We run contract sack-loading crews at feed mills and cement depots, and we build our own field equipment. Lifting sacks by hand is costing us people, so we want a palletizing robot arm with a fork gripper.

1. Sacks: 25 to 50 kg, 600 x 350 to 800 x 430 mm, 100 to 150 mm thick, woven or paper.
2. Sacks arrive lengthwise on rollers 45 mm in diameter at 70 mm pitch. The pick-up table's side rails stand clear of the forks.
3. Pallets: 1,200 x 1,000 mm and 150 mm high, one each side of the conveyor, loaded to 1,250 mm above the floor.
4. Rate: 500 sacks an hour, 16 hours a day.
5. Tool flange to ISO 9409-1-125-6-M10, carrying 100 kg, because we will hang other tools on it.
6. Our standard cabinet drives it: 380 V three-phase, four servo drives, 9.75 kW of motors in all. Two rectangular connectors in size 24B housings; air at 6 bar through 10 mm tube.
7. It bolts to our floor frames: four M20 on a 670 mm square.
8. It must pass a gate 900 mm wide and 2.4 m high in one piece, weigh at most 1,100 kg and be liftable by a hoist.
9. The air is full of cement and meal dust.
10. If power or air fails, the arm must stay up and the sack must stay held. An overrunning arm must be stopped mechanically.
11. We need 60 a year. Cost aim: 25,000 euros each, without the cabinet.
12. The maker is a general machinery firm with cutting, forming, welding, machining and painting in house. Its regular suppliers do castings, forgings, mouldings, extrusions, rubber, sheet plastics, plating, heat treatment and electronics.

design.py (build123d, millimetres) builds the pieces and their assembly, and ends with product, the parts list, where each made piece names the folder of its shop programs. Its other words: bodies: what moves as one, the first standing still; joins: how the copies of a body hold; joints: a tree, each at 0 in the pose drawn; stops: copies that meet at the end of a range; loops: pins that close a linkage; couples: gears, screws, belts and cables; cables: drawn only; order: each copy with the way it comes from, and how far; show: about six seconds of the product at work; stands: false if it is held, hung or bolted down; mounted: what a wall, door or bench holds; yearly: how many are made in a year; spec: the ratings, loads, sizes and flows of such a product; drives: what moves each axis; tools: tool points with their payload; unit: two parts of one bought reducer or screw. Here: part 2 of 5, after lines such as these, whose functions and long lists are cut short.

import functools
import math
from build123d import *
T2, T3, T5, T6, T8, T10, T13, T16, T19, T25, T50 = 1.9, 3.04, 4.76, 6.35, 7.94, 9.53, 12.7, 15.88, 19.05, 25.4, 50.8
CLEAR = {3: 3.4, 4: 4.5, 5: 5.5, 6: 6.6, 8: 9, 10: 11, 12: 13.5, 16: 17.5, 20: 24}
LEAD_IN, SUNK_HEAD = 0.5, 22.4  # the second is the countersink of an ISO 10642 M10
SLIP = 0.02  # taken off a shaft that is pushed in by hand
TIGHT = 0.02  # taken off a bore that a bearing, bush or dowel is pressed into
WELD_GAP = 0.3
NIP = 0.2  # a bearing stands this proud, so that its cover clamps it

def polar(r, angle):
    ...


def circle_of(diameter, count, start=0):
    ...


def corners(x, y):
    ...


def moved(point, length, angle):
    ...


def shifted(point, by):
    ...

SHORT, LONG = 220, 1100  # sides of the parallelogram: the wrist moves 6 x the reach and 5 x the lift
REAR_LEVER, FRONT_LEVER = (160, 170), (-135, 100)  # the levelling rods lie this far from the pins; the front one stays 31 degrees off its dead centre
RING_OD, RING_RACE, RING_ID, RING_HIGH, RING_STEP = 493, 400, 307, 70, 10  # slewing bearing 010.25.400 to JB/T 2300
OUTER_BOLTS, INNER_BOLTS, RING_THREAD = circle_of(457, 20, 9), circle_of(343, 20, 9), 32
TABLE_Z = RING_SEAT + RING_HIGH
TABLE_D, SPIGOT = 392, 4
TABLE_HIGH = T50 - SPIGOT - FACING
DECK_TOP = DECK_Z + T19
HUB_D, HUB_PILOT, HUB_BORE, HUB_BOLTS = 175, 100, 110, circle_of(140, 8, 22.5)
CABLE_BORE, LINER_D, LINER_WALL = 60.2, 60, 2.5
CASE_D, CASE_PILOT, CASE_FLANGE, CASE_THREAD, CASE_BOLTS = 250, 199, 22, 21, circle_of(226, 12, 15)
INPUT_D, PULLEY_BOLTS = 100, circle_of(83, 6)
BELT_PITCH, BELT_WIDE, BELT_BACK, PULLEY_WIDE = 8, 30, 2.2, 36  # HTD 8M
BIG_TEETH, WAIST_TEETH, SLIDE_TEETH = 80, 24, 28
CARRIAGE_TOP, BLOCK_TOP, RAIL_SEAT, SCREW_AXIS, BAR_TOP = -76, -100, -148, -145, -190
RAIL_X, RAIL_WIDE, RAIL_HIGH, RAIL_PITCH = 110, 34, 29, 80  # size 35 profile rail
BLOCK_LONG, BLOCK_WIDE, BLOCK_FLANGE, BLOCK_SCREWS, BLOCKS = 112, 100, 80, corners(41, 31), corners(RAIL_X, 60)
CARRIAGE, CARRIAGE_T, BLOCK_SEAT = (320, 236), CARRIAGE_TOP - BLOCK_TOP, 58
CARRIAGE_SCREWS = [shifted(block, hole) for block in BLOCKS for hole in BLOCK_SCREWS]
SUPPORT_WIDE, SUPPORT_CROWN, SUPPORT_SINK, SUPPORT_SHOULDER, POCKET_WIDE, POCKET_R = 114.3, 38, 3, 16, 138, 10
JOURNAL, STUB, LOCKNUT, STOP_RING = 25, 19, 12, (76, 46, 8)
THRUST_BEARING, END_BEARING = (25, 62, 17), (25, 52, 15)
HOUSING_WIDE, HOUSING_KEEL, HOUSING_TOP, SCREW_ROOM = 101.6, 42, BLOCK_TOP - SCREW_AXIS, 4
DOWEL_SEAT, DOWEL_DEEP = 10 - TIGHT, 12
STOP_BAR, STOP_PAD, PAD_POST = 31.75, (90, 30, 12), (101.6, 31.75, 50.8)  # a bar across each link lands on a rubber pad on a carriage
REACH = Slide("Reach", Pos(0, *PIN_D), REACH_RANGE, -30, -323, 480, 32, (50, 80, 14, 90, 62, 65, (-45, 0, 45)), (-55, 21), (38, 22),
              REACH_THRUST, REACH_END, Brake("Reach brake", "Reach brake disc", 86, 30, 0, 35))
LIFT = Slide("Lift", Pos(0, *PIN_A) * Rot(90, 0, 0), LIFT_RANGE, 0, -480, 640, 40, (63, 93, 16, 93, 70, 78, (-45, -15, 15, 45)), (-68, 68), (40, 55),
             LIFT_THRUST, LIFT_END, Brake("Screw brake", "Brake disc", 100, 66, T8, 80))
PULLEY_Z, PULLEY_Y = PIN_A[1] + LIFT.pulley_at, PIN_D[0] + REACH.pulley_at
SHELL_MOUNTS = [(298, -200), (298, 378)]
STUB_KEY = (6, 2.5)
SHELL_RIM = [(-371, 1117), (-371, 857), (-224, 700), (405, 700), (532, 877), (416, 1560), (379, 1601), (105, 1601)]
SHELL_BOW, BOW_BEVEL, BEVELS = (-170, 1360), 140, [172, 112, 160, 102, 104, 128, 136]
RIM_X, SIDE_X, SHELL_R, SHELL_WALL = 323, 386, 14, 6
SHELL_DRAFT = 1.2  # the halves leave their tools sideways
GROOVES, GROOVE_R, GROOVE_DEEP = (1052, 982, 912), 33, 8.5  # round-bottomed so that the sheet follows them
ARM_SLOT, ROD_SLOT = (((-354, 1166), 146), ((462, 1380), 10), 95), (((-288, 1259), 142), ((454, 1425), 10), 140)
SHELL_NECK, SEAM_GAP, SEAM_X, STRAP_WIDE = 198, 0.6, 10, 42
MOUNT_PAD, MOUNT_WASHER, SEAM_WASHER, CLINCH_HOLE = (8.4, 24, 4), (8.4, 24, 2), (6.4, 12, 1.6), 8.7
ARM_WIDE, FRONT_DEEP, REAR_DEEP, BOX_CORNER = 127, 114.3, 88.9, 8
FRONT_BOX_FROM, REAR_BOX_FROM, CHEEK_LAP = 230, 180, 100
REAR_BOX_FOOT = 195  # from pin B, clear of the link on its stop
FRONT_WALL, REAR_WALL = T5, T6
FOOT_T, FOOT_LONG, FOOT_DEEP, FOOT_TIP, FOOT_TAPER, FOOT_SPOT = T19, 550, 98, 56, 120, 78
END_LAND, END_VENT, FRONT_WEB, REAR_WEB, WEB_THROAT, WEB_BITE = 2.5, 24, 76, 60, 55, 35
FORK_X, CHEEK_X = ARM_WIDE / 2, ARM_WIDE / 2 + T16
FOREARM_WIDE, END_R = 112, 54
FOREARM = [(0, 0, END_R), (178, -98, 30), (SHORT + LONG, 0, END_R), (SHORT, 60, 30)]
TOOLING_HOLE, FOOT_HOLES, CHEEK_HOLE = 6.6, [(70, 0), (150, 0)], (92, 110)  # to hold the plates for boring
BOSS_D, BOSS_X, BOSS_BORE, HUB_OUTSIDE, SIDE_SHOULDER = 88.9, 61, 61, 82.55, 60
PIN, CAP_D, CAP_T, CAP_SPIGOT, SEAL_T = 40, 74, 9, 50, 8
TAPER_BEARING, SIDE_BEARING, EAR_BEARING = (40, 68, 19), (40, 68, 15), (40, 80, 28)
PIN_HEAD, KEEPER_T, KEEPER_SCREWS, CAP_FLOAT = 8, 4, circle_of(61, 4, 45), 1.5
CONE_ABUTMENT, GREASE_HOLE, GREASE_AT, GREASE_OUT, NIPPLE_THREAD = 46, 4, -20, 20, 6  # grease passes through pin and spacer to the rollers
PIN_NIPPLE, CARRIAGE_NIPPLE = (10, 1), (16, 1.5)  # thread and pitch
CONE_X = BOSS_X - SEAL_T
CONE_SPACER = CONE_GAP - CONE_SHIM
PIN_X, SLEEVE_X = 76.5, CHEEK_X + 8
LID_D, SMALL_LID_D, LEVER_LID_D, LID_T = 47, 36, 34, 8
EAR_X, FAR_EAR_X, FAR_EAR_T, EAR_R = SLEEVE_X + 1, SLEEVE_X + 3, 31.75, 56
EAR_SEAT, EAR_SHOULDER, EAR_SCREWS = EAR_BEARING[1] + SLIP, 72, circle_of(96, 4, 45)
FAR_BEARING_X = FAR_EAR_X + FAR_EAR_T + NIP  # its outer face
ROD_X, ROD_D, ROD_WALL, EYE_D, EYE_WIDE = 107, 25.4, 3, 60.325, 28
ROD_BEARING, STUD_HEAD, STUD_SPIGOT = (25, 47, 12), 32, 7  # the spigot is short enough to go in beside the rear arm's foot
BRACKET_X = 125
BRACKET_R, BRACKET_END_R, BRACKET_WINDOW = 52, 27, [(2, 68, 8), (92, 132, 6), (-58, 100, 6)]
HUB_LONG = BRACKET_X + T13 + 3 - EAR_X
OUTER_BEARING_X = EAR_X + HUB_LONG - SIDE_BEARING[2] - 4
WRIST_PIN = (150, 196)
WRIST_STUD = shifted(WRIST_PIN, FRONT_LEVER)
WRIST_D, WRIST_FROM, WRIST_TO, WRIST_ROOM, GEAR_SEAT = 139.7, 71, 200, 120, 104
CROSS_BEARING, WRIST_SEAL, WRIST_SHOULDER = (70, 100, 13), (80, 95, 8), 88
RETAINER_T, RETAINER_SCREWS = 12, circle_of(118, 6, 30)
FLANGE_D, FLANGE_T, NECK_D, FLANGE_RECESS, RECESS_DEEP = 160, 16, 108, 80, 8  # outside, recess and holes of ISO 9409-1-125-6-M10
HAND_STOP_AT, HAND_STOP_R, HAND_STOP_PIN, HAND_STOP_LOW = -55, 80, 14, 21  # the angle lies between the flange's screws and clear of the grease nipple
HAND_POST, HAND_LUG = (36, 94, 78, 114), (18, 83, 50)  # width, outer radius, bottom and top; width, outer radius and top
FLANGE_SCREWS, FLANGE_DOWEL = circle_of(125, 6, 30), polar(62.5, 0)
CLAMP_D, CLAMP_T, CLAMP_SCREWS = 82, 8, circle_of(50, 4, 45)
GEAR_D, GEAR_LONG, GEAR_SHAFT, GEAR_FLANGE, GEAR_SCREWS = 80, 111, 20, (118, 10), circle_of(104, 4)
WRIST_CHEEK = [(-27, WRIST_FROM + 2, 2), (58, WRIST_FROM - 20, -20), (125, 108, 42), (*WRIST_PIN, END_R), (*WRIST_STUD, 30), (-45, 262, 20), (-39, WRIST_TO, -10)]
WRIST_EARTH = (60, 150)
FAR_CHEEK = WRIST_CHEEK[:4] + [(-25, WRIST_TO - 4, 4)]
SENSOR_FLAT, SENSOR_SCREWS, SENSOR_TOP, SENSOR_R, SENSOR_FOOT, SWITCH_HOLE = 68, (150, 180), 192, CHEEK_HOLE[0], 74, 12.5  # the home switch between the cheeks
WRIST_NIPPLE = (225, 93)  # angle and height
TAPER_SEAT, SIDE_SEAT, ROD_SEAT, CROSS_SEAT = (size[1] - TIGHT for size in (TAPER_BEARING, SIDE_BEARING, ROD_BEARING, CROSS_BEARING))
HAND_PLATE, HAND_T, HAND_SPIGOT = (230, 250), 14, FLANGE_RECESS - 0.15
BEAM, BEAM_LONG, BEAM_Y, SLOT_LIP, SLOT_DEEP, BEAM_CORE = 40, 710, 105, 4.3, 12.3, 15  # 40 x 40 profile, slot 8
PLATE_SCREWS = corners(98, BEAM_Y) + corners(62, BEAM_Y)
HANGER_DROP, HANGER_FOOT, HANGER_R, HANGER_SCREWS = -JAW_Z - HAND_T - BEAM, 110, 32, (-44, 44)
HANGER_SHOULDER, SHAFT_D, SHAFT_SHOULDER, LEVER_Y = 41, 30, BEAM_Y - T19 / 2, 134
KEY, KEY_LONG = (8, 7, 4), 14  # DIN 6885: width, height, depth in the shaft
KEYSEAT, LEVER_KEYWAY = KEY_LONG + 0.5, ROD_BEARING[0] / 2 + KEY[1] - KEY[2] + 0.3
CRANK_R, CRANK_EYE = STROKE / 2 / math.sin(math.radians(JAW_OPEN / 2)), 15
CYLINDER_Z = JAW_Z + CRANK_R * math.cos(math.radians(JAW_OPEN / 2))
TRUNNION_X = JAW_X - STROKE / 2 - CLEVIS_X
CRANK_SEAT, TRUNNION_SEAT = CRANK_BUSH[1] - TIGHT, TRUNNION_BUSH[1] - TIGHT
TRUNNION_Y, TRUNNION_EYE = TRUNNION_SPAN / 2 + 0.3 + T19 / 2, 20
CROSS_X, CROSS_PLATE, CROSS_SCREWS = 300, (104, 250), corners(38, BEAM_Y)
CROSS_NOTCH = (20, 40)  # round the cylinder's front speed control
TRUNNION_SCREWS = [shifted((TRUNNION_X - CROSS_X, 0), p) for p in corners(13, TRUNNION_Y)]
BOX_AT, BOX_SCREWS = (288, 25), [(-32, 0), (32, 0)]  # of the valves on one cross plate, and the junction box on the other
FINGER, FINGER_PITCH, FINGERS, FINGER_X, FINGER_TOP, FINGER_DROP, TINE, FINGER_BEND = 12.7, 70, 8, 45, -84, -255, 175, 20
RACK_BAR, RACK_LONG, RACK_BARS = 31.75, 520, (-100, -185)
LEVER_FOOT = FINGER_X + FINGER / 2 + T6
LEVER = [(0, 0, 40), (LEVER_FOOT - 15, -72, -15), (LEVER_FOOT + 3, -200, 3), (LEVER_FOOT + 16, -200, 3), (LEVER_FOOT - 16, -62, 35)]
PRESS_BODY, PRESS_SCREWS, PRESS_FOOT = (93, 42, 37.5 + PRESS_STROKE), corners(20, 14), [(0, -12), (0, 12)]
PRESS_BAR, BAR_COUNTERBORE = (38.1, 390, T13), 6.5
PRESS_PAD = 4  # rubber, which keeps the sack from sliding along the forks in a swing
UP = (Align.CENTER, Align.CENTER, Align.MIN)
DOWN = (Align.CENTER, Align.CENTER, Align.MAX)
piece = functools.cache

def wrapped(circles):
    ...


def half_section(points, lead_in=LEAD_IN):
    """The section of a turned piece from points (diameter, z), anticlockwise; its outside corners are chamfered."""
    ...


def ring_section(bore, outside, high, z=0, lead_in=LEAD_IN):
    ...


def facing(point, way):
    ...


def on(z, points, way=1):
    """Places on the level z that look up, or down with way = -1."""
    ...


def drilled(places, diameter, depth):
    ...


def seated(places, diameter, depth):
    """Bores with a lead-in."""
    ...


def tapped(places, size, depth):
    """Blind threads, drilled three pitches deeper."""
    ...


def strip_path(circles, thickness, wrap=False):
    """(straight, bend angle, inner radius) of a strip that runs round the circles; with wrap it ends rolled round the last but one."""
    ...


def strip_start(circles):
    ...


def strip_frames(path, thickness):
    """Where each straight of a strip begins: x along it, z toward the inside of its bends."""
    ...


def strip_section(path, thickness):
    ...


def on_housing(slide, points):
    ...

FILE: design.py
def nut_housing(slide):
    with BuildPart() as part:
        with Locations((0, -HOUSING_KEEL, 0)):
            Box(HOUSING_WIDE, HOUSING_TOP + HOUSING_KEEL, slide.housing_long, align=(Align.CENTER, Align.MIN, Align.MAX))
        drilled(on(0, [(0, 0)]), slide.screw_d + SCREW_ROOM, slide.housing_long)
        seated(on(0, [(0, 0)]), slide.nut_d, slide.nut_long - slide.flange_t + 1)
        tapped(on(0, slide.nut_screws), 8, 18)
        tapped(on_housing(slide, slide.housing_screws), 10, 19)
        drilled(on_housing(slide, slide.dowels), DOWEL_SEAT, DOWEL_DEEP)
        drilled(on_housing(slide, slide.dowels), 9.7, DOWEL_DEEP + 2)
    return part.part


@piece
def make_reach_nut_housing():
    return nut_housing(REACH)


@piece
def make_lift_nut_housing():
    return nut_housing(LIFT)


def carriage(slide):
    with BuildPart() as part:
        with BuildSketch():
            RectangleRounded(*CARRIAGE, 8)
        extrude(amount=-CARRIAGE_T)
        drilled(on(0, CARRIAGE_SCREWS), CLEAR[10], CARRIAGE_T)
        with Locations((0, slide.housing_at - slide.carriage, 0)):
            drilled(on(0, slide.housing_screws), CLEAR[10], CARRIAGE_T)
            drilled(on(0, slide.dowels), 10, CARRIAGE_T)
    return part.part


@piece
def make_reach_carriage():
    return carriage(REACH)


@piece
def make_lift_carriage():
    return carriage(LIFT)


def ear_outline():
    return wrapped([(-62, CARRIAGE_TOP, 0), (62, CARRIAGE_TOP, 0), (0, 0, EAR_R)])


@piece
def make_carriage_ear():
    with BuildPart() as part:
        extrude(ear_outline(), T25)
        seated(on(T25, [(0, 0)]), EAR_SEAT, T25)
    return part.part


@piece
def make_locating_ear():
    with BuildPart() as part:
        extrude(ear_outline(), FAR_EAR_T)
        drilled(on(FAR_EAR_T, [(0, 0)]), EAR_SHOULDER, FAR_EAR_T)
        seated(on(FAR_EAR_T, [(0, 0)]), EAR_SEAT, EAR_BEARING[2] - NIP)
        tapped(on(FAR_EAR_T, EAR_SCREWS), 6, 15)
    return part.part


@piece
def make_ear_cover():
    with BuildPart() as part:
        with BuildSketch():
            Circle(EAR_R)
            Circle(EAR_SHOULDER / 2, mode=Mode.SUBTRACT)
        extrude(amount=T8)
        drilled(on(T8, EAR_SCREWS), CLEAR[6], T8)
    return part.part


@piece
def make_pad_post():
    with BuildPart() as part:
        Box(*PAD_POST, align=DOWN)
    return part.part


@piece
def make_stop_pad():
    with BuildPart() as part:
        with BuildSketch():
            RectangleRounded(*STOP_PAD[:2], 3)
        extrude(amount=STOP_PAD[2])
    return part.part


@piece
def make_rod_post():
    with BuildPart() as part:
        extrude(wrapped([(10, CARRIAGE_TOP, 0), (78, CARRIAGE_TOP, 0), (*REAR_LEVER, BRACKET_END_R)]), T13)
        drilled(on(T13, [REAR_LEVER]), ROD_BEARING[0], T13)
    return part.part


@piece
def make_carriage_web():
    with BuildPart() as part:
        with BuildSketch():
            Polygon((-78, CARRIAGE_TOP), (78, CARRIAGE_TOP), (78, CARRIAGE_TOP + 10), (48, -8), (-48, -8), (-78, CARRIAGE_TOP + 10), align=None)
            Circle(BOSS_D / 2, mode=Mode.SUBTRACT)
        extrude(amount=T25 / 2, both=True)
    return part.part


# ---------------------------------------------------------------- pivots
@piece
def make_pivot_boss():
    seat, floor = TAPER_SEAT, CONE_X - TAPER_BEARING[2]
    with BuildPart() as part:
        revolve(half_section([(seat, -BOSS_X), (BOSS_D, -BOSS_X), (BOSS_D, BOSS_X), (seat, BOSS_X), (seat, floor), (BOSS_BORE, floor), (BOSS_BORE, -floor), (seat, -floor)]), Axis.Z)
    return part.part


def pivot_pin(head, end, nipple):
    """head: the section from the pin's far end to its shoulder."""
    start, shoulder, core, floor = head[0][1], head[-1][1], nipple[0] - nipple[1], GREASE_AT + GREASE_HOLE / 2
    with BuildPart() as part:
        revolve(half_section([(0, start), *head, (PIN, shoulder), (PIN, end), (0, end)], 1), Axis.Z)
        tapped(on(end, [(0, 0)]), 10, 24)
        drilled(on(start, [(0, 0)], -1), nipple[0], NIPPLE_THREAD + 3)
        drilled(on(start, [(0, 0)], -1), core, floor - start)
        with Locations((0, 0, floor)):  # the drill's point
            Cone(core / 2, 0, 0.18 * core, align=UP, mode=Mode.SUBTRACT)
        drilled([facing((PIN / 2, 0, GREASE_AT), (1, 0, 0))], GREASE_HOLE, PIN / 2)
    return part.part


def keeper_pin(end):
    start, spigot = -CHEEK_X - PIN_HEAD, CAP_SPIGOT - SLIP
    with BuildPart() as part:
        add(pivot_pin([(CAP_D, start), (CAP_D, -CHEEK_X), (spigot, -CHEEK_X), (spigot, -CONE_X)], end, PIN_NIPPLE))
        drilled(on(start, KEEPER_SCREWS, -1), CLEAR[5], PIN_HEAD)
    return part.part


@piece
def make_pivot_pin():
    return keeper_pin(PIN_X)


@piece
def make_carriage_pin():
    return pivot_pin([(LID_D, -FAR_BEARING_X - PIN_HEAD), (LID_D, -FAR_BEARING_X)], SLEEVE_X + EAR_BEARING[2] - 0.5, CARRIAGE_NIPPLE)


@piece
def make_elbow_pin():
    return keeper_pin(OUTER_BEARING_X + SIDE_BEARING[2] - 0.5)


def countersunk(top):
    """The seat of an ISO 10642 M10 head, as points of a half section."""
    return [(SUNK_HEAD, top), (CLEAR[10], top - (SUNK_HEAD - CLEAR[10]) / 2)]


@piece
def make_pivot_cap():
    spigot, flange, top, floor = CAP_SPIGOT - SLIP, CHEEK_X + CAP_FLOAT, CHEEK_X + CAP_T, PIN_X + 0.5
    with BuildPart() as part:
        revolve(half_section([(PIN + SLIP, CONE_X), (spigot, CONE_X), (spigot, flange), (CAP_D, flange), (CAP_D, top - 3), (CAP_D - 6, top), (50, top), (46, top - 2),
                              *countersunk(top - 2), (CLEAR[10], floor), (PIN + SLIP, floor)]), Axis.Z)
    return part.part


@piece
def make_pivot_sleeve():
    spigot, step = CAP_SPIGOT - SLIP, SLEEVE_X - 3
    with BuildPart() as part:
        revolve(half_section([(PIN + SLIP, CONE_X), (spigot, CONE_X), (spigot, step), (LID_D, step), (LID_D, SLEEVE_X), (PIN + SLIP, SLEEVE_X)]), Axis.Z)
    return part.part


@piece
def make_keeper_sleeve():
    spigot, top = CAP_SPIGOT - SLIP, CHEEK_X + KEEPER_T
    with BuildPart() as part:
        revolve(half_section([(PIN + SLIP, CONE_X), (spigot, CONE_X), (spigot, CHEEK_X), (CAP_D, CHEEK_X), (CAP_D, top), (PIN + SLIP, top)]), Axis.Z)
        drilled(on(top, KEEPER_SCREWS), CLEAR[5], KEEPER_T)
    return part.part


def lid(diameter):
    with BuildPart() as part:
        revolve(half_section([(CLEAR[10], 0), (diameter, 0), (diameter, LID_T), *countersunk(LID_T)]), Axis.Z)
    return part.part


@piece
def make_pin_lid():
    return lid(LID_D)


@piece
def make_stud_lid():
    return lid(SMALL_LID_D)


@piece
def make_lever_lid():
    return lid(LEVER_LID_D)


def spacer(bore, outside, long):
    with BuildPart() as part:
        revolve(ring_section(bore, outside, long, lead_in=0.3), Axis.Z)
    return part.part


def centred_spacer(bore, outside, long, room, collar_long):
    """Its collar keeps it in the middle of a bore of the diameter room until the pin comes."""
    collar, low, high = room - 0.5, (long - collar_long) / 2, (long + collar_long) / 2
    with BuildPart() as part:
        revolve(half_section([(bore, 0), (outside, 0), (outside, low), (collar, low), (collar, high), (outside, high), (outside, long), (bore, long)], 0.3), Axis.Z)
    return part.part


@piece
def make_ear_spacer():
    return spacer(PIN + 0.2, LID_D, FAR_BEARING_X - EAR_BEARING[2] - CHEEK_X - KEEPER_T)


@piece
def make_cone_spacer():
    with BuildPart() as part:
        add(centred_spacer(PIN + 0.8, CONE_ABUTMENT, CONE_SPACER, BOSS_BORE, 10))
        drilled([facing((CONE_ABUTMENT / 2, 0, CONE_SPACER / 2 + side * GREASE_OUT), (1, 0, 0)) for side in (1, -1)], GREASE_HOLE, CONE_ABUTMENT / 2)
    return part.part


# ---------------------------------------------------------------- arms; plates lie along x from their first pin
def arm_box(deep, wall, long):
    with BuildPart() as part:
        with BuildSketch(Plane.YZ):
            RectangleRounded(deep, ARM_WIDE, BOX_CORNER)
            RectangleRounded(deep - 2 * wall, ARM_WIDE - 2 * wall, BOX_CORNER - wall, mode=Mode.SUBTRACT)
        extrude(amount=long)
    return part.part


FRONT_BOX, REAR_BOX = LONG - 2 * FRONT_BOX_FROM - 2 * T6, LONG - REAR_BOX_FOOT - REAR_BOX_FROM - 2 * T6


@piece
def make_front_arm_box():
    return arm_box(FRONT_DEEP, FRONT_WALL, FRONT_BOX)


@piece
def make_rear_arm_box():
    return arm_box(REAR_DEEP, REAR_WALL, REAR_BOX)


def end_plate(deep):
    with BuildPart() as part:
        Box(deep - 2 * END_LAND, ARM_WIDE, T6, align=UP)
        drilled(on(T6, [(deep / 4, 0)]), END_VENT, T6)
    return part.part


@piece
def make_front_end_plate():
    return end_plate(FRONT_DEEP)


@piece
def make_rear_end_plate():
    return end_plate(REAR_DEEP)


def fork_web(long):
    """Its hollow edge lets the load into the cheeks gradually."""
    with BuildPart() as part:
        with BuildSketch():
            Rectangle(long, ARM_WIDE, align=(Align.MIN, Align.CENTER))
            with Locations((long + WEB_THROAT - WEB_BITE, 0)):
                Circle(WEB_THROAT, mode=Mode.SUBTRACT)
        extrude(amount=T10 / 2, both=True)
    return part.part


@piece
def make_front_fork_web():
    return fork_web(FRONT_WEB)


@piece
def make_rear_fork_web():
    return fork_web(REAR_WEB)


def pin_seats(pins):
    seated(on(T16, pins), CAP_SPIGOT, T16)
    drilled(on(T16, [shifted(pin, p) for pin in pins for p in KEEPER_SCREWS]), 5, T16)


def cheek(radius, half, long, pins):
    with BuildPart() as part:
        extrude(wrapped([(0, 0, radius), (long - 4, 4 - half, 4), (long - 4, half - 4, 4)]), T16)
        pin_seats([(x, 0) for x in pins])
    return part.part


@piece
def make_front_arm_cheek():
    return cheek(END_R + 2, FRONT_DEEP / 2 - 4, FRONT_BOX_FROM + CHEEK_LAP, [0])


@piece
def make_rear_arm_cheek():
    return cheek(END_R, REAR_DEEP / 2 - 4, REAR_BOX_FROM + CHEEK_LAP, [0])


@piece
def make_rear_arm_foot():
    pins, shoulder = [(0, 0), (SHORT, 0)], (FOOT_LONG - FOOT_TAPER, 0, FOOT_DEEP / 2)
    with BuildPart() as part:
        extrude(wrapped([(0, 0, FOOT_DEEP / 2), shoulder, (FOOT_LONG - 4, 4 - FOOT_TIP / 2, 4), (FOOT_LONG - 4, FOOT_TIP / 2 - 4, 4), shoulder]), FOOT_T)
        drilled(on(FOOT_T, pins), FOOT_SPOT, FOOT_T - T16)
        pin_seats(pins)
        drilled(on(FOOT_T, FOOT_HOLES), TOOLING_HOLE, FOOT_T)
    return part.part


def stop_bar(long):
    with BuildPart() as part:
        Box(long, STOP_BAR, STOP_BAR, align=UP)
    return part.part


@piece
def make_arm_stop():
    return stop_bar(ARM_WIDE)


@piece
def make_link_stop():
    return stop_bar(FOREARM_WIDE - 2 * T8)


@piece
def make_link_plate():
    with BuildPart() as part:
        extrude(wrapped([(0, 0, END_R), (SHORT, 0, END_R)]), T8)
        drilled(on(T8, [(0, 0), (SHORT, 0)]), BOSS_D + WELD_GAP, T8)
    return part.part


@piece
def make_forearm_side():
    with BuildPart() as part:
        extrude(wrapped(FOREARM), T5)
        drilled(on(T5, [(0, 0), (SHORT, 0), (SHORT + LONG, 0)]), BOSS_D + WELD_GAP, T5)
    return part.part


FRONT_STRIP, BACK_STRIP = FOREARM, FOREARM[2:] + FOREARM[:2]
STRIP_WIDE = FOREARM_WIDE - 2 * T5


def forearm_strip(circles):
    with BuildPart() as part:
        extrude(strip_section(strip_path(circles, T5, wrap=True), T5), STRIP_WIDE / 2, both=True)
    return part.part


@piece
def make_forearm_front():
    return forearm_strip(FRONT_STRIP)


@piece
def make_forearm_back():
    return forearm_strip(BACK_STRIP)


# ---------------------------------------------------------------- levelling linkage
@piece
def make_elbow_bracket():
    with BuildPart() as part:
        extrude(wrapped([(0, 0, BRACKET_R), (*REAR_LEVER, BRACKET_END_R), (*FRONT_LEVER, BRACKET_END_R)]), T13)
        extrude(wrapped(BRACKET_WINDOW), T13, mode=Mode.SUBTRACT)
        drilled(on(T13, [(0, 0)]), HUB_OUTSIDE + WELD_GAP, T13)
        drilled(on(T13, [REAR_LEVER, FRONT_LEVER]), ROD_BEARING[0], T13)
    return part.part


@piece
def make_bracket_hub():
    seat, inner, outer = SIDE_SEAT, SLEEVE_X + SIDE_BEARING[2] - EAR_X, OUTER_BEARING_X - EAR_X
    with BuildPart() as part:
        revolve(half_section([(seat, 0), (HUB_OUTSIDE, 0), (HUB_OUTSIDE, HUB_LONG), (seat, HUB_LONG), (seat, outer), (SIDE_SHOULDER, outer), (SIDE_SHOULDER, inner), (seat, inner)]), Axis.Z)
    return part.part


@piece
def make_hub_spacer():
    return centred_spacer(PIN + 0.2, LID_D, OUTER_BEARING_X - SLEEVE_X - SIDE_BEARING[2], SIDE_SHOULDER, 6)


ROD_FROM = EYE_D / 2 - 2  # the tube's end stands on a flat of the eye


@piece
def make_levelling_rod():
    with BuildPart() as part:
        with BuildSketch(Plane.YZ):
            Circle(ROD_D / 2)
            Circle(ROD_D / 2 - ROD_WALL, mode=Mode.SUBTRACT)
        extrude(amount=LONG - 2 * ROD_FROM)
    return part.part


@piece
def make_rod_eye():
    seat, half, floor = ROD_SEAT, EYE_WIDE / 2, EYE_WIDE / 2 - ROD_BEARING[2]
    with BuildPart() as part:
        revolve(half_section([(seat, -half), (EYE_D, -half), (EYE_D, half), (seat, half), (seat, floor), (seat - 5, floor), (seat - 5, -floor), (seat, -floor)]), Axis.Z)
        with Locations((ROD_FROM, 0, 0)):
            Box(EYE_D, EYE_D, EYE_WIDE, align=(Align.MIN, Align.CENTER, Align.CENTER), mode=Mode.SUBTRACT)
    return part.part


@piece
def make_rod_stud():
    start, end, journal = ROD_X - EYE_WIDE / 2, BRACKET_X + STUD_SPIGOT, ROD_BEARING[0]
    with BuildPart() as part:
        revolve(half_section([(0, start - 2), (STUD_HEAD, start - 2), (STUD_HEAD, start), (journal, start), (journal, end), (0, end)]), Axis.Z)
        tapped(on(end, [(0, 0)]), 10, 23)
    return part.part


@piece
def make_rod_spacer():
    return centred_spacer(ROD_BEARING[0] + 0.2, STUD_HEAD - 0.5, BRACKET_X - ROD_X - EYE_WIDE / 2, ROD_SEAT - 5, 2)


@piece
def make_wrist_stud():
    start, end, journal = ROD_X - EYE_WIDE / 2, ROD_X + EYE_WIDE / 2 - 0.5, ROD_BEARING[0]
    with BuildPart() as part:
        revolve(half_section([(0, FORK_X + 4), (journal - 0.1, FORK_X + 4), (journal - 0.1, CHEEK_X), (STUD_HEAD, CHEEK_X), (STUD_HEAD, start), (journal, start), (journal, end), (0, end)]), Axis.Z)
        tapped(on(end, [(0, 0)]), 10, 20)
    return part.part


# ---------------------------------------------------------------- wrist
def on_sensor_flat(y):
    return [facing((0, y, z), (0, 1, 0)) for z in SENSOR_SCREWS]


def on_wrist_nipple():
    return Rot(0, 0, WRIST_NIPPLE[0]) * facing((WRIST_D / 2, 0, WRIST_NIPPLE[1]), (1, 0, 0))


@piece
def make_wrist_housing():
    seat, shoulder = CROSS_SEAT, WRIST_FROM + CROSS_BEARING[2]
    with BuildPart() as part:
        revolve(half_section([(seat, WRIST_FROM), (WRIST_D, WRIST_FROM), (WRIST_D, WRIST_TO), (WRIST_ROOM, WRIST_TO), (WRIST_ROOM, GEAR_SEAT),
                              (WRIST_SHOULDER, GEAR_SEAT), (WRIST_SHOULDER, shoulder), (seat, shoulder)]), Axis.Z)
        with Locations((0, (SENSOR_FLAT - WRIST_D / 2) / 2 - 0.5, 0)):  # flats for the cheeks and the switch
            Box(2 * FORK_X, WRIST_D / 2 + SENSOR_FLAT + 1, WRIST_TO, align=UP, mode=Mode.INTERSECT)
        tapped(on(WRIST_FROM, RETAINER_SCREWS, -1), 6, 15)
        tapped(on(GEAR_SEAT, GEAR_SCREWS), 6, 12)
        drilled(on_sensor_flat(SENSOR_FLAT), 5, 12)
        drilled([on_wrist_nipple()], PIN_NIPPLE[0], NIPPLE_THREAD + 3)
        drilled([on_wrist_nipple()], PIN_NIPPLE[0] - PIN_NIPPLE[1], WRIST_D / 2)
    return part.part


@piece
def make_near_wrist_cheek():
    with BuildPart() as part:
        extrude(wrapped(WRIST_CHEEK), T16)
        seated(on(T16, [WRIST_PIN]), CAP_SPIGOT, T16)
        drilled(on(T16, [WRIST_STUD]), ROD_BEARING[0], T16)
        drilled(on(T16, [CHEEK_HOLE]), TOOLING_HOLE, T16)
        drilled(on(T16, [WRIST_EARTH]), 6, T16)
    return part.part


@piece
def make_far_wrist_cheek():
    with BuildPart() as part:
        extrude(wrapped(FAR_CHEEK), T16)
        pin_seats([WRIST_PIN])
        mirror(about=Plane.YZ, mode=Mode.REPLACE)
    return part.part


@piece
def make_wrist_retainer():
    low = WRIST_FROM - RETAINER_T
    with BuildPart() as part:
        revolve(half_section([(WRIST_SEAL[1], low), (WRIST_D, low), (WRIST_D, WRIST_FROM - NIP), (CROSS_BEARING[1] + 1, WRIST_FROM - NIP), (CROSS_BEARING[1] - 1, WRIST_FROM),
                              (WRIST_SHOULDER, WRIST_FROM), (WRIST_SHOULDER, low + WRIST_SEAL[2]), (WRIST_SEAL[1], low + WRIST_SEAL[2])]), Axis.Z)
        drilled(on(low, RETAINER_SCREWS, -1), CLEAR[6], RETAINER_T)
        drilled(on(low, RETAINER_SCREWS, -1), 11, 6.5)
    return part.part


HUB_TOP, HUB_WEB, GEAR_KEYWAY = WRIST_FROM + CROSS_BEARING[2] - 0.3, 53, GEAR_SHAFT / 2 + STUB_KEY[1] + 0.3


@piece
def make_output_hub():
    neck = WRIST_FROM - RETAINER_T - 2
    with BuildPart() as part:
        revolve(half_section([(FLANGE_RECESS, 0), (FLANGE_D, 0), (FLANGE_D, FLANGE_T), (NECK_D, FLANGE_T), (NECK_D, neck), (WRIST_SEAL[0], neck), (WRIST_SEAL[0], WRIST_FROM),
                              (CROSS_BEARING[0], WRIST_FROM), (CROSS_BEARING[0], HUB_TOP), (GEAR_SHAFT, HUB_TOP), (GEAR_SHAFT, HUB_WEB), (60, HUB_WEB), (60, RECESS_DEEP), (FLANGE_RECESS, RECESS_DEEP)]), Axis.Z)
        with Locations((0, 0, HUB_TOP)):
            Box(GEAR_KEYWAY, STUB_KEY[0], HUB_TOP - HUB_WEB, align=(Align.MIN, Align.CENTER, Align.MAX), mode=Mode.SUBTRACT)
        with Locations(Rot(0, 0, HAND_STOP_AT + 180) * Pos(NECK_D / 2 - 2, 0, FLANGE_T)):  # the lug that meets the stop pin
            Box(HAND_LUG[1] - NECK_D / 2 + 2, HAND_LUG[0], HAND_LUG[2] - FLANGE_T, align=(Align.MIN, Align.CENTER, Align.MIN))
        drilled(on(FLANGE_T, FLANGE_SCREWS), 10, FLANGE_T)
        drilled(on(FLANGE_T, [FLANGE_DOWEL]), DOWEL_SEAT, FLANGE_T)
        tapped(on(HUB_TOP, CLAMP_SCREWS), 6, 14)
    return part.part


@piece
def make_wrist_stop_post():
    """Its x points away from the wrist's axis."""
    wide, outside, low, top = HAND_POST
    start = WRIST_D / 2 - 5
    with BuildPart() as part:
        with Locations((start, 0, low)):
            Box(outside - start, wide, top - low, align=(Align.MIN, Align.CENTER, Align.MIN))
        drilled(on(top, [(0, 0)]), WRIST_D + WELD_GAP, top - low)
        seated(on(top, [(HAND_STOP_R, 0)]), HAND_STOP_PIN - TIGHT, top - low)
    return part.part


@piece
def make_wrist_stop_pin():
    long = HAND_POST[3] - HAND_STOP_LOW
    with BuildPart() as part:
        revolve(half_section([(0, 0), (HAND_STOP_PIN, 0), (HAND_STOP_PIN, long), (0, long)], 1), Axis.Z)
    return part.part


@piece
def make_bearing_clamp():
    with BuildPart() as part:
        revolve(ring_section(30, CLAMP_D, CLAMP_T), Axis.Z)
        drilled(on(CLAMP_T, CLAMP_SCREWS), CLEAR[6], CLAMP_T)
    return part.part


SENSOR_WIDE, SENSOR_HOLES, SWITCH_ALONG = 26, [SENSOR_TOP - z for z in SENSOR_SCREWS], SENSOR_R - SENSOR_FLAT - 2 * T3
SENSOR_PATH = [(SENSOR_TOP - SENSOR_FOOT - 2 * T3, 90, T3), (SWITCH_ALONG + 14, 0, 0)]


@piece
def make_switch_bracket():
    with BuildPart() as part:
        extrude(strip_section(SENSOR_PATH, T3), SENSOR_WIDE / 2, both=True)
        drilled(on(T3, [(x, 0) for x in SENSOR_HOLES]), CLEAR[5], T3)
        drilled([strip_frames(SENSOR_PATH, T3)[1] * Pos(SWITCH_ALONG, 0, T3)], SWITCH_HOLE, T3)
    return part.part


DRAFT = math.tan(math.radians(SHELL_DRAFT))


def facet(edge, slope):
    """The plane through a straight of the rim that leans in by slope toward the side."""
    start, end = SHELL_RIM[edge], SHELL_RIM[edge + 1]
    along = Vector(0, end[0] - start[0], end[1] - start[1]).normalized()
    return Plane(origin=(RIM_X, *start), x_dir=along, z_dir=Vector(slope, along.Z, -along.Y))


def bevel(edge):
    return facet(edge, BEVELS[edge] / (SIDE_X - RIM_X))


def shell_bow():
    """Centre and radius of the curved brow."""
    arc = Edge.make_three_point_arc((0, *SHELL_RIM[0]), (0, *SHELL_BOW), (0, *SHELL_RIM[-1]))
    return arc.arc_center, arc.radius


def groove_section(face, z):
    along = face.z_dir.cross(Vector(0, 0, 1)).normalized()
    up = along.cross(face.z_dir)
    with BuildSketch(Plane(face.origin + up * ((z - face.origin.Z) / up.Z), x_dir=face.z_dir, z_dir=along)) as sketch:
        with Locations((GROOVE_R - GROOVE_DEEP, 0)):
            Circle(GROOVE_R)
    return sketch.sketch


@functools.cache
def shell_core():
    centre, radius = shell_bow()
    with BuildPart() as part:
        with BuildSketch(Plane(centre)):
            Polygon((-60, 0), (SIDE_X, 0), (SIDE_X, radius - BOW_BEVEL), (RIM_X, radius), (-60, radius + (RIM_X + 60) * DRAFT), align=None)
        revolve(axis=Axis(centre, (1, 0, 0)))
        for edge in range(len(BEVELS)):
            split(bisect_by=facet(edge, DRAFT), keep=Keep.BOTTOM)
            split(bisect_by=bevel(edge), keep=Keep.BOTTOM)
        for face in (bevel(0), Plane.YZ.offset(SIDE_X), bevel(4)):
            for z in GROOVES:
                extrude(groove_section(face, z), 700, both=True, mode=Mode.SUBTRACT)
    return part.part


@functools.cache
def shell_skin(inset):
    """One half of the shell as a solid, inset from its outer face."""
    return offset(shell_core(), SHELL_R - inset, kind=Kind.ARC, mode=Mode.PRIVATE)


def slot_section(slot):
    (a, a_way), (b, b_way), _ = slot
    with BuildSketch(Plane.YZ) as sketch:
        Polygon(moved(a, 60, a_way), moved(a, -60, a_way), moved(b, -60, b_way), moved(b, 60, b_way), (b[0] + 60, 1700), (a[0] - 60, 1700), align=None)
    return sketch.sketch


def skin_offset(x, inset):
    """How far the shell's band stands outside the rim's polygon at x."""
    return (SHELL_R - inset) * math.hypot(1, DRAFT) + (RIM_X - x) * DRAFT


def strap_circles(*points):
    return [(*p, skin_offset(STRAP_WIDE / 2, SHELL_WALL)) for p in points]


def toward(a, b, length):
    return moved(a, length, math.degrees(math.atan2(b[1] - a[1], b[0] - a[0])))


def up_the_brow(angle):
    centre, _ = shell_bow()
    point = centre + (Vector(0, *SHELL_RIM[0]) - centre).rotate(Axis.X, -angle)
    return point.Y, point.Z


FRONT_STRAP = strap_circles(up_the_brow(1.1), SHELL_RIM[0], SHELL_RIM[1], toward(SHELL_RIM[1], SHELL_RIM[2], 150))
REAR_STRAP = strap_circles(toward(SHELL_RIM[4], SHELL_RIM[3], 150), SHELL_RIM[4], toward(SHELL_RIM[4], SHELL_RIM[5], 470))
FRONT_SEAM, REAR_SEAM = [(0, 18), (1, 136), (2, 105)], [(0, 45), (1, 150), (1, 430)]  # straight of the strap, and distance along it


def on_strap(circles, seam, out=0):
    frames = strip_frames(strip_path(circles, T3), T3)
    return [frames[k] * Pos(along, -SEAM_X, -out) * Rot(180, 0, 0) for k, along in seam]


def strap_place(circles):
    return Plane.YZ.location * strip_start(circles)


def seam_screws():
    out = skin_offset(SEAM_X - SEAM_WASHER[1] / 2, -0.08) - skin_offset(STRAP_WIDE / 2, SHELL_WALL)
    return [strap_place(circles) * place for circles, seam in ((FRONT_STRAP, FRONT_SEAM), (REAR_STRAP, REAR_SEAM)) for place in on_strap(circles, seam, out)]


def mount_screws(side):
    return [facing((side * x, y, SHELL_RIM[2][1] - skin_offset(x - MOUNT_WASHER[1] / 2, 0)), (0, 0, -1)) for x, y in SHELL_MOUNTS]


@functools.cache
def shell_half():
    with BuildPart() as part:
        add(shell_skin(0))
        add(shell_skin(SHELL_WALL), mode=Mode.SUBTRACT)
        split(bisect_by=Plane.YZ.offset(SEAM_GAP / 2))
        extrude(slot_section(ARM_SLOT), ARM_SLOT[2], both=True, mode=Mode.SUBTRACT)
        drilled(on(DECK_TOP, [(0, 0)]), 2 * SHELL_NECK, 60)
        drilled(mount_screws(1), CLEAR[8], 10)
    return part.part


@piece
def make_near_shell():
    with BuildPart() as part:
        add(shell_half())
        extrude(slot_section(ROD_SLOT), ROD_SLOT[2], both=True, mode=Mode.SUBTRACT)  # room for the levelling rod and the conduit
        drilled(seam_screws(), CLEAR[6], 10)
    return part.part


@piece
def make_far_shell():
    with BuildPart() as part:
        add(mirror(shell_half(), Plane.YZ, mode=Mode.PRIVATE))
    return part.part


def seam_strap(circles, seam):
    with BuildPart() as part:
        extrude(strip_section(strip_path(circles, T3), T3), STRAP_WIDE / 2, both=True)
        drilled(on_strap(circles, seam), CLINCH_HOLE, T3)
    return part.part


@piece
def make_front_strap():
    return seam_strap(FRONT_STRAP, FRONT_SEAM)


@piece
def make_rear_strap():
    return seam_strap(REAR_STRAP, REAR_SEAM)


# ---------------------------------------------------------------- gripper
HOME_FLAG = polar(SENSOR_R, 90)


@piece
def make_gripper_plate():
    with BuildPart() as part:
        with BuildSketch():
            RectangleRounded(*HAND_PLATE, 8)
        extrude(amount=-HAND_T)
        Cylinder(HAND_SPIGOT / 2, SPIGOT, align=UP)
        drilled(on(0, FLANGE_SCREWS), CLEAR[10], HAND_T)
        drilled(on(0, [FLANGE_DOWEL]), 10, HAND_T)
        drilled(on(0, PLATE_SCREWS), CLEAR[8], HAND_T)
        drilled(on(0, [HOME_FLAG]), 8, HAND_T)
        drilled(on(SPIGOT, PRESS_SCREWS), CLEAR[6], HAND_T + SPIGOT)
        drilled(on(SPIGOT, PRESS_SCREWS), 11, 7)
    return part.part

@piece
def make_gripper_beam():
    half = BEAM / 2
    slot = [(half + 1, 4.1), (half - SLOT_LIP, 4.1), (half - SLOT_LIP, 10), (half - SLOT_LIP - 2.5, 10), (half - SLOT_DEEP, 4.5)]
    with BuildPart() as part:
        with BuildSketch(Plane.YZ):
            RectangleRounded(BEAM, BEAM, 4)
            Circle(3.4, mode=Mode.SUBTRACT)
            with Locations(*corners(BEAM_CORE, BEAM_CORE)):
                Circle(2.5, mode=Mode.SUBTRACT)
            with PolarLocations(0, 4):
                Polygon(*slot, *[(x, -y) for x, y in slot[::-1]], align=None, mode=Mode.SUBTRACT)
        extrude(amount=BEAM_LONG / 2, both=True)
    return part.part


@piece
def make_shaft_hanger():
    with BuildPart() as part:
        with BuildSketch() as outline:
            Circle(HANGER_R)
            Rectangle(2 * HANGER_R, HANGER_DROP, align=(Align.CENTER, Align.MIN))
            with Locations((0, HANGER_DROP)):
                Rectangle(HANGER_FOOT, HAND_T, align=(Align.CENTER, Align.MAX))
            fillet(outline.vertices().filter_by(lambda v: abs(v.X) < HANGER_R + 1 and v.Y > HANGER_R), 5)
        extrude(amount=T19)
        drilled(on(T19, [(0, 0)]), HANGER_SHOULDER, T19)
        seated(on(T19, [(0, 0)]), ROD_SEAT, ROD_BEARING[2])
        drilled([facing((x, HANGER_DROP, T19 / 2), (0, 1, 0)) for x in HANGER_SCREWS], CLEAR[8], HAND_T)
    return part.part


SHAFT_END = LEVER_Y + T16 - 0.5


@piece
def make_jaw_shaft():
    journal = ROD_BEARING[0]
    with BuildPart() as part:
        revolve(half_section([(0, -SHAFT_END), (journal, -SHAFT_END), (journal, -SHAFT_SHOULDER), (SHAFT_D, -SHAFT_SHOULDER), (SHAFT_D, SHAFT_SHOULDER),
                              (journal, SHAFT_SHOULDER), (journal, SHAFT_END), (0, SHAFT_END)]), Axis.Z)
        tapped(on(SHAFT_END, [(0, 0)]) + on(-SHAFT_END, [(0, 0)], -1), 10, 20)
        with BuildSketch(Plane.YZ.offset(journal / 2 - KEY[2])):
            with Locations((0, SHAFT_END), (0, -SHAFT_END)):
                SlotCenterToCenter(2 * KEYSEAT, KEY[0], rotation=90)
        extrude(amount=KEY[1], mode=Mode.SUBTRACT)
    return part.part


@piece
def make_jaw_crank():
    with BuildPart() as part:
        extrude(wrapped([(0, 0, 28), (CRANK_R, 0, CRANK_EYE)]), T13 / 2, both=True)
        drilled(on(T13 / 2, [(0, 0)]), SHAFT_D + WELD_GAP, T13)
        drilled(on(T13 / 2, [(CRANK_R, 0)]), CRANK_SEAT, T13)
    return part.part


@piece
def make_lever_spacer():
    return spacer(ROD_BEARING[0] + 0.2, STUD_HEAD - 0.5, LEVER_Y - SHAFT_SHOULDER - ROD_BEARING[2])


@piece
def make_jaw_lever():
    with BuildPart() as part:
        extrude(wrapped(LEVER), T16)
        drilled(on(T16, [(0, 0)]), ROD_BEARING[0], T16)
        Box(LEVER_KEYWAY, KEY[0], T16, align=(Align.MIN, Align.CENTER, Align.MIN), mode=Mode.SUBTRACT)
        drilled([facing((LEVER_FOOT + 19, z, T16 / 2), (1, 0, 0)) for z in RACK_BARS], CLEAR[6], 19)
    return part.part


@piece
def make_finger():
    with BuildPart() as part:
        with BuildLine(Plane.XZ):
            FilletPolyline((FINGER_X, FINGER_TOP), (FINGER_X, FINGER_DROP), (FINGER_X - TINE, FINGER_DROP), radius=FINGER_BEND)
        with BuildSketch(Plane.XY.offset(FINGER_TOP)):
            with Locations((FINGER_X, 0)):
                Rectangle(FINGER, FINGER)
        sweep()
    return part.part


@piece
def make_rack_bar():
    with BuildPart() as part:
        Box(RACK_BAR, RACK_LONG, T6, align=UP)
        drilled(on(T6, [(0, side * (LEVER_Y + T16 / 2)) for side in (1, -1)]), 6, T6)
    return part.part


@piece
def make_cross_plate():
    with BuildPart() as part:
        with BuildSketch():
            RectangleRounded(*CROSS_PLATE, 6)
            with Locations((CROSS_PLATE[0] / 2, 0)):
                RectangleRounded(*CROSS_NOTCH, 6, mode=Mode.SUBTRACT)
        extrude(amount=T10)
        drilled(on(T10, CROSS_SCREWS), CLEAR[8], T10)
        drilled(on(T10, TRUNNION_SCREWS), CLEAR[6], T10)
        drilled(on(T10, [shifted((BOX_AT[0] - CROSS_X, BOX_AT[1]), p) for p in BOX_SCREWS]), 5, T10)
    return part.part


@piece
def make_trunnion_hanger():
    top = -HAND_T - CYLINDER_Z
    with BuildPart() as part:
        extrude(wrapped([(0, 0, TRUNNION_EYE), (TRUNNION_EYE, top, 0), (-TRUNNION_EYE, top, 0)]), T19 / 2, both=True)
        drilled(on(T19 / 2, [(0, 0)]), TRUNNION_SEAT, T19)
        tapped([facing((CROSS_X + x - TRUNNION_X, top, 0), (0, 1, 0)) for x, _ in TRUNNION_SCREWS[:2]], 6, 18)
    return part.part


@piece
def make_valve_cover():
    with BuildPart() as part:
        with BuildSketch():
            RectangleRounded(130, 80, 6)
        extrude(amount=T2)
        drilled(on(T2, BOX_SCREWS), CLEAR[5], T2)
    return part.part


@piece
def make_press_bar():
    with BuildPart() as part:
        Box(*PRESS_BAR, align=UP)
        drilled(on(T13, PRESS_FOOT), CLEAR[6], T13)
        drilled(on(T13, PRESS_FOOT), 11, BAR_COUNTERBORE)
    return part.part


@piece
def make_press_pad():
    with BuildPart() as part:
        with BuildSketch():
            RectangleRounded(PRESS_BAR[0] - 2, PRESS_BAR[1] - 2, 3)
        extrude(amount=PRESS_PAD)
        drilled(on(PRESS_PAD, PRESS_FOOT), 12, PRESS_PAD)
    return part.part


# ---------------------------------------------------------------- bought parts, with the sizes that they mount by
HEADS = {4: (7, 3), 5: (8.5, 4), 6: (10, 5), 8: (13, 6), 10: (16, 8), 12: (18, 10), 16: (24, 14)}  # ISO 4762: head, key


def hexagon(across, z):
    with BuildSketch(Plane.XY.offset(z)) as sketch:
        RegularPolygon(across / 2, 6, major_radius=False)
    return sketch.sketch


@piece
def make_screw(standard, size, long):
    head, key = HEADS[size]
    shank = [(0, -long), (size - 1.2, -long), (size, 0.6 - long)]
    with BuildPart() as part:
        if standard == "ISO4762":
            top = size
            revolve(half_section(shank + [(size, 0), (head, 0), (head, 0.9 * size), (0.9 * head, top), (0, top)], 0), Axis.Z)
        elif standard == "ISO7380":
            head, top, key = {4: (7.6, 2.2, 2.5), 6: (10.5, 3.3, 4), 8: (14, 4.4, 5), 10: (17.5, 5.5, 6)}[size]
            revolve(half_section(shank + [(size, 0), (head, 0), (head, 0.15 * top), (0.88 * head, 0.45 * top), (0.7 * head, 0.78 * top), (0.5 * head, top), (0, top)], 0), Axis.Z)
        elif standard == "ISO10642":
            top, key = 0, 6
            revolve(half_section(shank + [(size, -0.62 * size), (2.24 * size, 0), (0, 0)], 0), Axis.Z)
        else:
            top, key = 0, size / 2
            revolve(half_section(shank + [(size, 0), (0, 0)], 0), Axis.Z)
        extrude(hexagon(key, top), -0.4 * size, mode=Mode.SUBTRACT)
    return part.part


def turned(points, lead_in=0):
    with BuildPart() as part:
        revolve(half_section(points, lead_in), Axis.Z)
    return part.part


def race(size, share):
    return size[0] + share * (size[1] - size[0])


@piece
def make_inner_ring(size, share):
    return turned([(size[0], 0), (race(size, share), 0), (race(size, share), size[2]), (size[0], size[2])])


@piece
def make_outer_ring(size, share):
    return turned([(race(size, share) + 0.6, 0), (size[1], 0), (size[1], size[2]), (race(size, share) + 0.6, size[2])])


@piece
def make_spherical_ring(size, share, outer):
    """The rollers are drawn as part of the inner ring, and lie in the outer ring's hollow sphere."""
    with BuildPart() as part:
        revolve(ring_section(*size), Axis.Z)
        with Locations((0, 0, size[2] / 2)):
            Sphere(race(size, share) / 2 + 0.05 * outer, mode=Mode.SUBTRACT if outer else Mode.INTERSECT)
    return part.part


@piece
def make_seal(bore, outside, high):
    lip, outside = (bore + outside) / 2, outside + 0.2  # its rubber jacket is oversize as sold
    return turned([(bore, 0), (bore + 3, 0), (bore + 3, high - 2.5), (lip + 4, high - 2.5), (lip + 4, 0), (outside, 0), (outside, high), (bore + 2, high), (bore, high / 2)])


def raceway(gap):
    middle = RING_HIGH / 2
    return [(RING_RACE + gap, middle - 12), (RING_RACE + 24 + gap, middle), (RING_RACE + gap, middle + 12)]


@piece
def make_slewing_outer():
    high = RING_HIGH - RING_STEP
    with BuildPart() as part:
        revolve(half_section([(RING_RACE + 0.1, 0), (RING_OD, 0), (RING_OD, high), (RING_RACE + 0.1, high), *raceway(0.1)[::-1]], 1), Axis.Z)
        drilled(on(0, OUTER_BOLTS, -1), 16, RING_THREAD)
        for angle in (-110, -85, 70, 95):  # grease nipples
            with Locations(Rot(0, 0, angle) * facing((RING_OD / 2 - 1, 0, high / 2), (1, 0, 0))):
                Cylinder(6, 4, align=UP)
                Cylinder(3.2, 9, align=UP)
    return part.part


@piece
def make_slewing_inner():
    with BuildPart() as part:
        revolve(half_section([(RING_ID, RING_STEP), (RING_RACE, RING_STEP), *raceway(0), (RING_RACE, RING_HIGH), (RING_ID, RING_HIGH)], 1), Axis.Z)
        drilled(on(RING_HIGH, INNER_BOLTS), 18, RING_HIGH)
    return part.part


INPUT_TOP = PULLEY_Z + 10 - TABLE_Z
TUBE_TOP = PULLEY_Z + PULLEY_WIDE - TABLE_Z


@piece
def make_reducer_case():
    flange, pilot = TABLE_HIGH + CASE_FLANGE, CASE_PILOT - 2 * SLIP
    with BuildPart() as part:
        revolve(half_section([(HUB_D + 0.1, 10), (pilot, 10), (pilot, TABLE_HIGH), (CASE_D, TABLE_HIGH), (CASE_D, flange), (pilot, flange), (pilot, 102),
                              (INPUT_D + 0.1, 102), (INPUT_D + 0.1, 70.1), (HUB_D + 0.1, 70.1)], 1), Axis.Z)
        drilled(on(flange, CASE_BOLTS), CLEAR[10], CASE_FLANGE)
    return part.part


@piece
def make_reducer_flange():
    with BuildPart() as part:
        revolve(half_section([(HUB_PILOT, 0), (HUB_D, 0), (HUB_D, 70), (CABLE_BORE + 6, 70), (CABLE_BORE + 6, TUBE_TOP), (CABLE_BORE, TUBE_TOP), (CABLE_BORE, 5), (HUB_PILOT, 5)]), Axis.Z)
        drilled(on(0, HUB_BOLTS, -1), 12, 32)
    return part.part


@piece
def make_reducer_input():
    with BuildPart() as part:
        revolve(ring_section(CABLE_BORE + 8, INPUT_D, INPUT_TOP - 70.1, 70.1), Axis.Z)
        drilled(on(INPUT_TOP, PULLEY_BOLTS), 6, 18)
    return part.part


def keyed(diameter, key, start, end, mode=Mode.ADD):
    """A parallel key on a shaft, or its way in a hub."""
    with Locations((0, 0, start)):
        Box(diameter / 2 + key[1], key[0], end - start, align=(Align.MIN, Align.CENTER, Align.MIN), mode=mode)


def rotor_outline(servo, gap):
    """Journal, magnets, brake disc and encoder disc."""
    journal, long = servo.shaft + 5 + gap / 10, servo.long
    drums = [(0.5, 0.16, 0.58), (0.6, 0.66, 0.69), (0.4, 0.88, 0.9)]
    points = [(journal, -3)]
    for share, start, end in drums:
        points += [(journal, start * long - gap / 2), (share * servo.frame + gap, start * long - gap / 2), (share * servo.frame + gap, end * long + gap / 2), (journal, end * long + gap / 2)]
    return points[:-1] + [(0, points[-1][1])]


@piece
def make_stator(servo):
    cap, waist = 0.72 * servo.long, math.hypot(*servo.holes[0]) - 0.75 * servo.screw - 2
    with BuildPart() as part:
        with BuildSketch():
            RectangleRounded(servo.frame, servo.frame, 0.06 * servo.frame)
        extrude(amount=servo.flange)
        with BuildSketch():
            Rectangle(servo.frame, servo.frame)
            Rectangle(2 * waist, 2 * waist, rotation=45, mode=Mode.INTERSECT)
        extrude(amount=cap)
        revolve(half_section([(0, cap - 1), (0.98 * servo.frame, cap - 1), (0.98 * servo.frame, servo.long), (0, servo.long)], 3), Axis.Z)
        Cylinder(servo.pilot / 2, 3, align=DOWN)
        for (x, y, top), radius in zip(servo.plugs, (13, 7)):
            with Locations((x, y, servo.long)):
                Cylinder(radius, top - servo.long, align=UP)
        drilled(on(servo.flange, servo.holes), CLEAR[servo.screw], servo.flange)
        revolve(half_section([(0, -3)] + rotor_outline(servo, 1), 0), Axis.Z, mode=Mode.SUBTRACT)
    return part.part


@piece
def make_rotor(servo):
    with BuildPart() as part:
        revolve(half_section([(0, -servo.shaft_long), (servo.shaft, -servo.shaft_long), (servo.shaft, -3)] + rotor_outline(servo, 0), 0), Axis.Z)
        keyed(servo.shaft, servo.key, 2 - servo.shaft_long, -10)
    return part.part


def pulley_d(teeth):
    return teeth * BELT_PITCH / math.pi - 1.37


def toothed_rim(teeth, bore, flanged=True):
    rim = pulley_d(teeth)
    flange = rim + 7 if flanged else rim - 6
    revolve(half_section([(bore, 0), (flange, 0), (flange, 2), (rim, 2), (rim, PULLEY_WIDE - 2), (flange, PULLEY_WIDE - 2), (flange, PULLEY_WIDE), (bore, PULLEY_WIDE)], 0), Axis.Z)
    drilled(on(PULLEY_WIDE - 2, circle_of(rim - 1.4, teeth, 180 / teeth)), 5, PULLEY_WIDE - 4)


def set_screw_seat(teeth, hub):
    """Radius and height of its mouth: on the hub, or in a pulley with metal enough below its teeth."""
    return (hub[0] / 2, PULLEY_WIDE + hub[1] / 2) if hub else (pulley_d(teeth) / 2, PULLEY_WIDE / 2)


@piece
def make_pulley(teeth, bore, key, flanged, hub):
    radius, z = set_screw_seat(teeth, hub)
    with BuildPart() as part:
        toothed_rim(teeth, bore, flanged)
        if hub:
            revolve(ring_section(bore, *hub, PULLEY_WIDE, 0), Axis.Z)
        keyed(bore, key, 0, 2 * PULLEY_WIDE, Mode.SUBTRACT)
        drilled([facing((radius, 0, z), (1, 0, 0))], 6, radius - bore / 2)
    return part.part


@piece
def make_big_pulley():
    with BuildPart() as part:
        toothed_rim(BIG_TEETH, CABLE_BORE + 10)
        drilled(on(PULLEY_WIDE, [(0, 0)]), 180, 14)
        drilled(on(0, [(0, 0)], -1), 180, 7)
        drilled(on(0, [(0, 0)], -1), INPUT_D, 10)
        drilled(on(PULLEY_WIDE, PULLEY_BOLTS), CLEAR[6], PULLEY_WIDE)
    return part.part


@piece
def make_belt(driven, driver, centres):
    with BuildPart() as part:
        for grow, mode in ((BELT_BACK, Mode.ADD), (0, Mode.SUBTRACT)):
            extrude(wrapped([(0, 0, pulley_d(driven) / 2 + grow), (centres, 0, pulley_d(driver) / 2 + grow)]), BELT_WIDE / 2, both=True, mode=mode)
    return part.part


def rail_section(gap):
    half = RAIL_WIDE / 2 + gap
    side = [(half, 0), (half, 8), (half - 5, 13), (half - 5, 17), (half, 22), (half, 25 + gap), (half - 4, RAIL_HIGH + gap)]
    with BuildSketch(Plane.XZ) as sketch:
        Polygon(*side, *[(-x, z) for x, z in side[::-1]], align=None)
    return sketch.sketch


@piece
def make_rail(slide):
    with BuildPart() as part:
        extrude(rail_section(0), slide.rail_long / 2, both=True)
        drilled(on(RAIL_HIGH, [(0, y) for y in slide.rail_holes]), CLEAR[8], RAIL_HIGH)
        drilled(on(RAIL_HIGH, [(0, y) for y in slide.rail_holes]), 14, 12)
    return part.part


@piece
def make_rail_block():
    high = BLOCK_TOP - RAIL_SEAT
    with BuildPart() as part:
        with Locations((0, 0, 7.5)):
            Box(68, BLOCK_LONG, high - 8.5, align=UP)
        with Locations((0, 0, high)):
            Box(BLOCK_WIDE, BLOCK_FLANGE, 18, align=DOWN)
        extrude(rail_section(0.04), BLOCK_LONG, both=True, mode=Mode.SUBTRACT)
        drilled(on(high, BLOCK_SCREWS), 10, 18)
    return part.part


@piece
def make_ball_screw(slide):
    start, thread, shoulder = slide.pulley_at, slide.locknut_at - LOCKNUT - 1, slide.fixed - SUPPORT_SHOULDER
    stub, end = slide.end + slide.far.long, slide.brake_at + slide.brake.long - 8
    far = stub - END_BEARING[2] - 1
    with BuildPart() as part:
        revolve(half_section([(0, start), (STUB, start), (STUB, thread), (JOURNAL, thread), (JOURNAL, shoulder), (slide.screw_d, shoulder), (slide.screw_d, far - 3),
                              (31, far - 3), (31, far), (JOURNAL + 0.01, far), (JOURNAL + 0.01, stub), (STUB, stub), (STUB, end), (0, end)], 0.4), Axis.Z)
        keyed(STUB, STUB_KEY, start + 2, thread - 4)
        keyed(STUB, STUB_KEY, slide.brake_at + 3, end - 2)
    return part.part
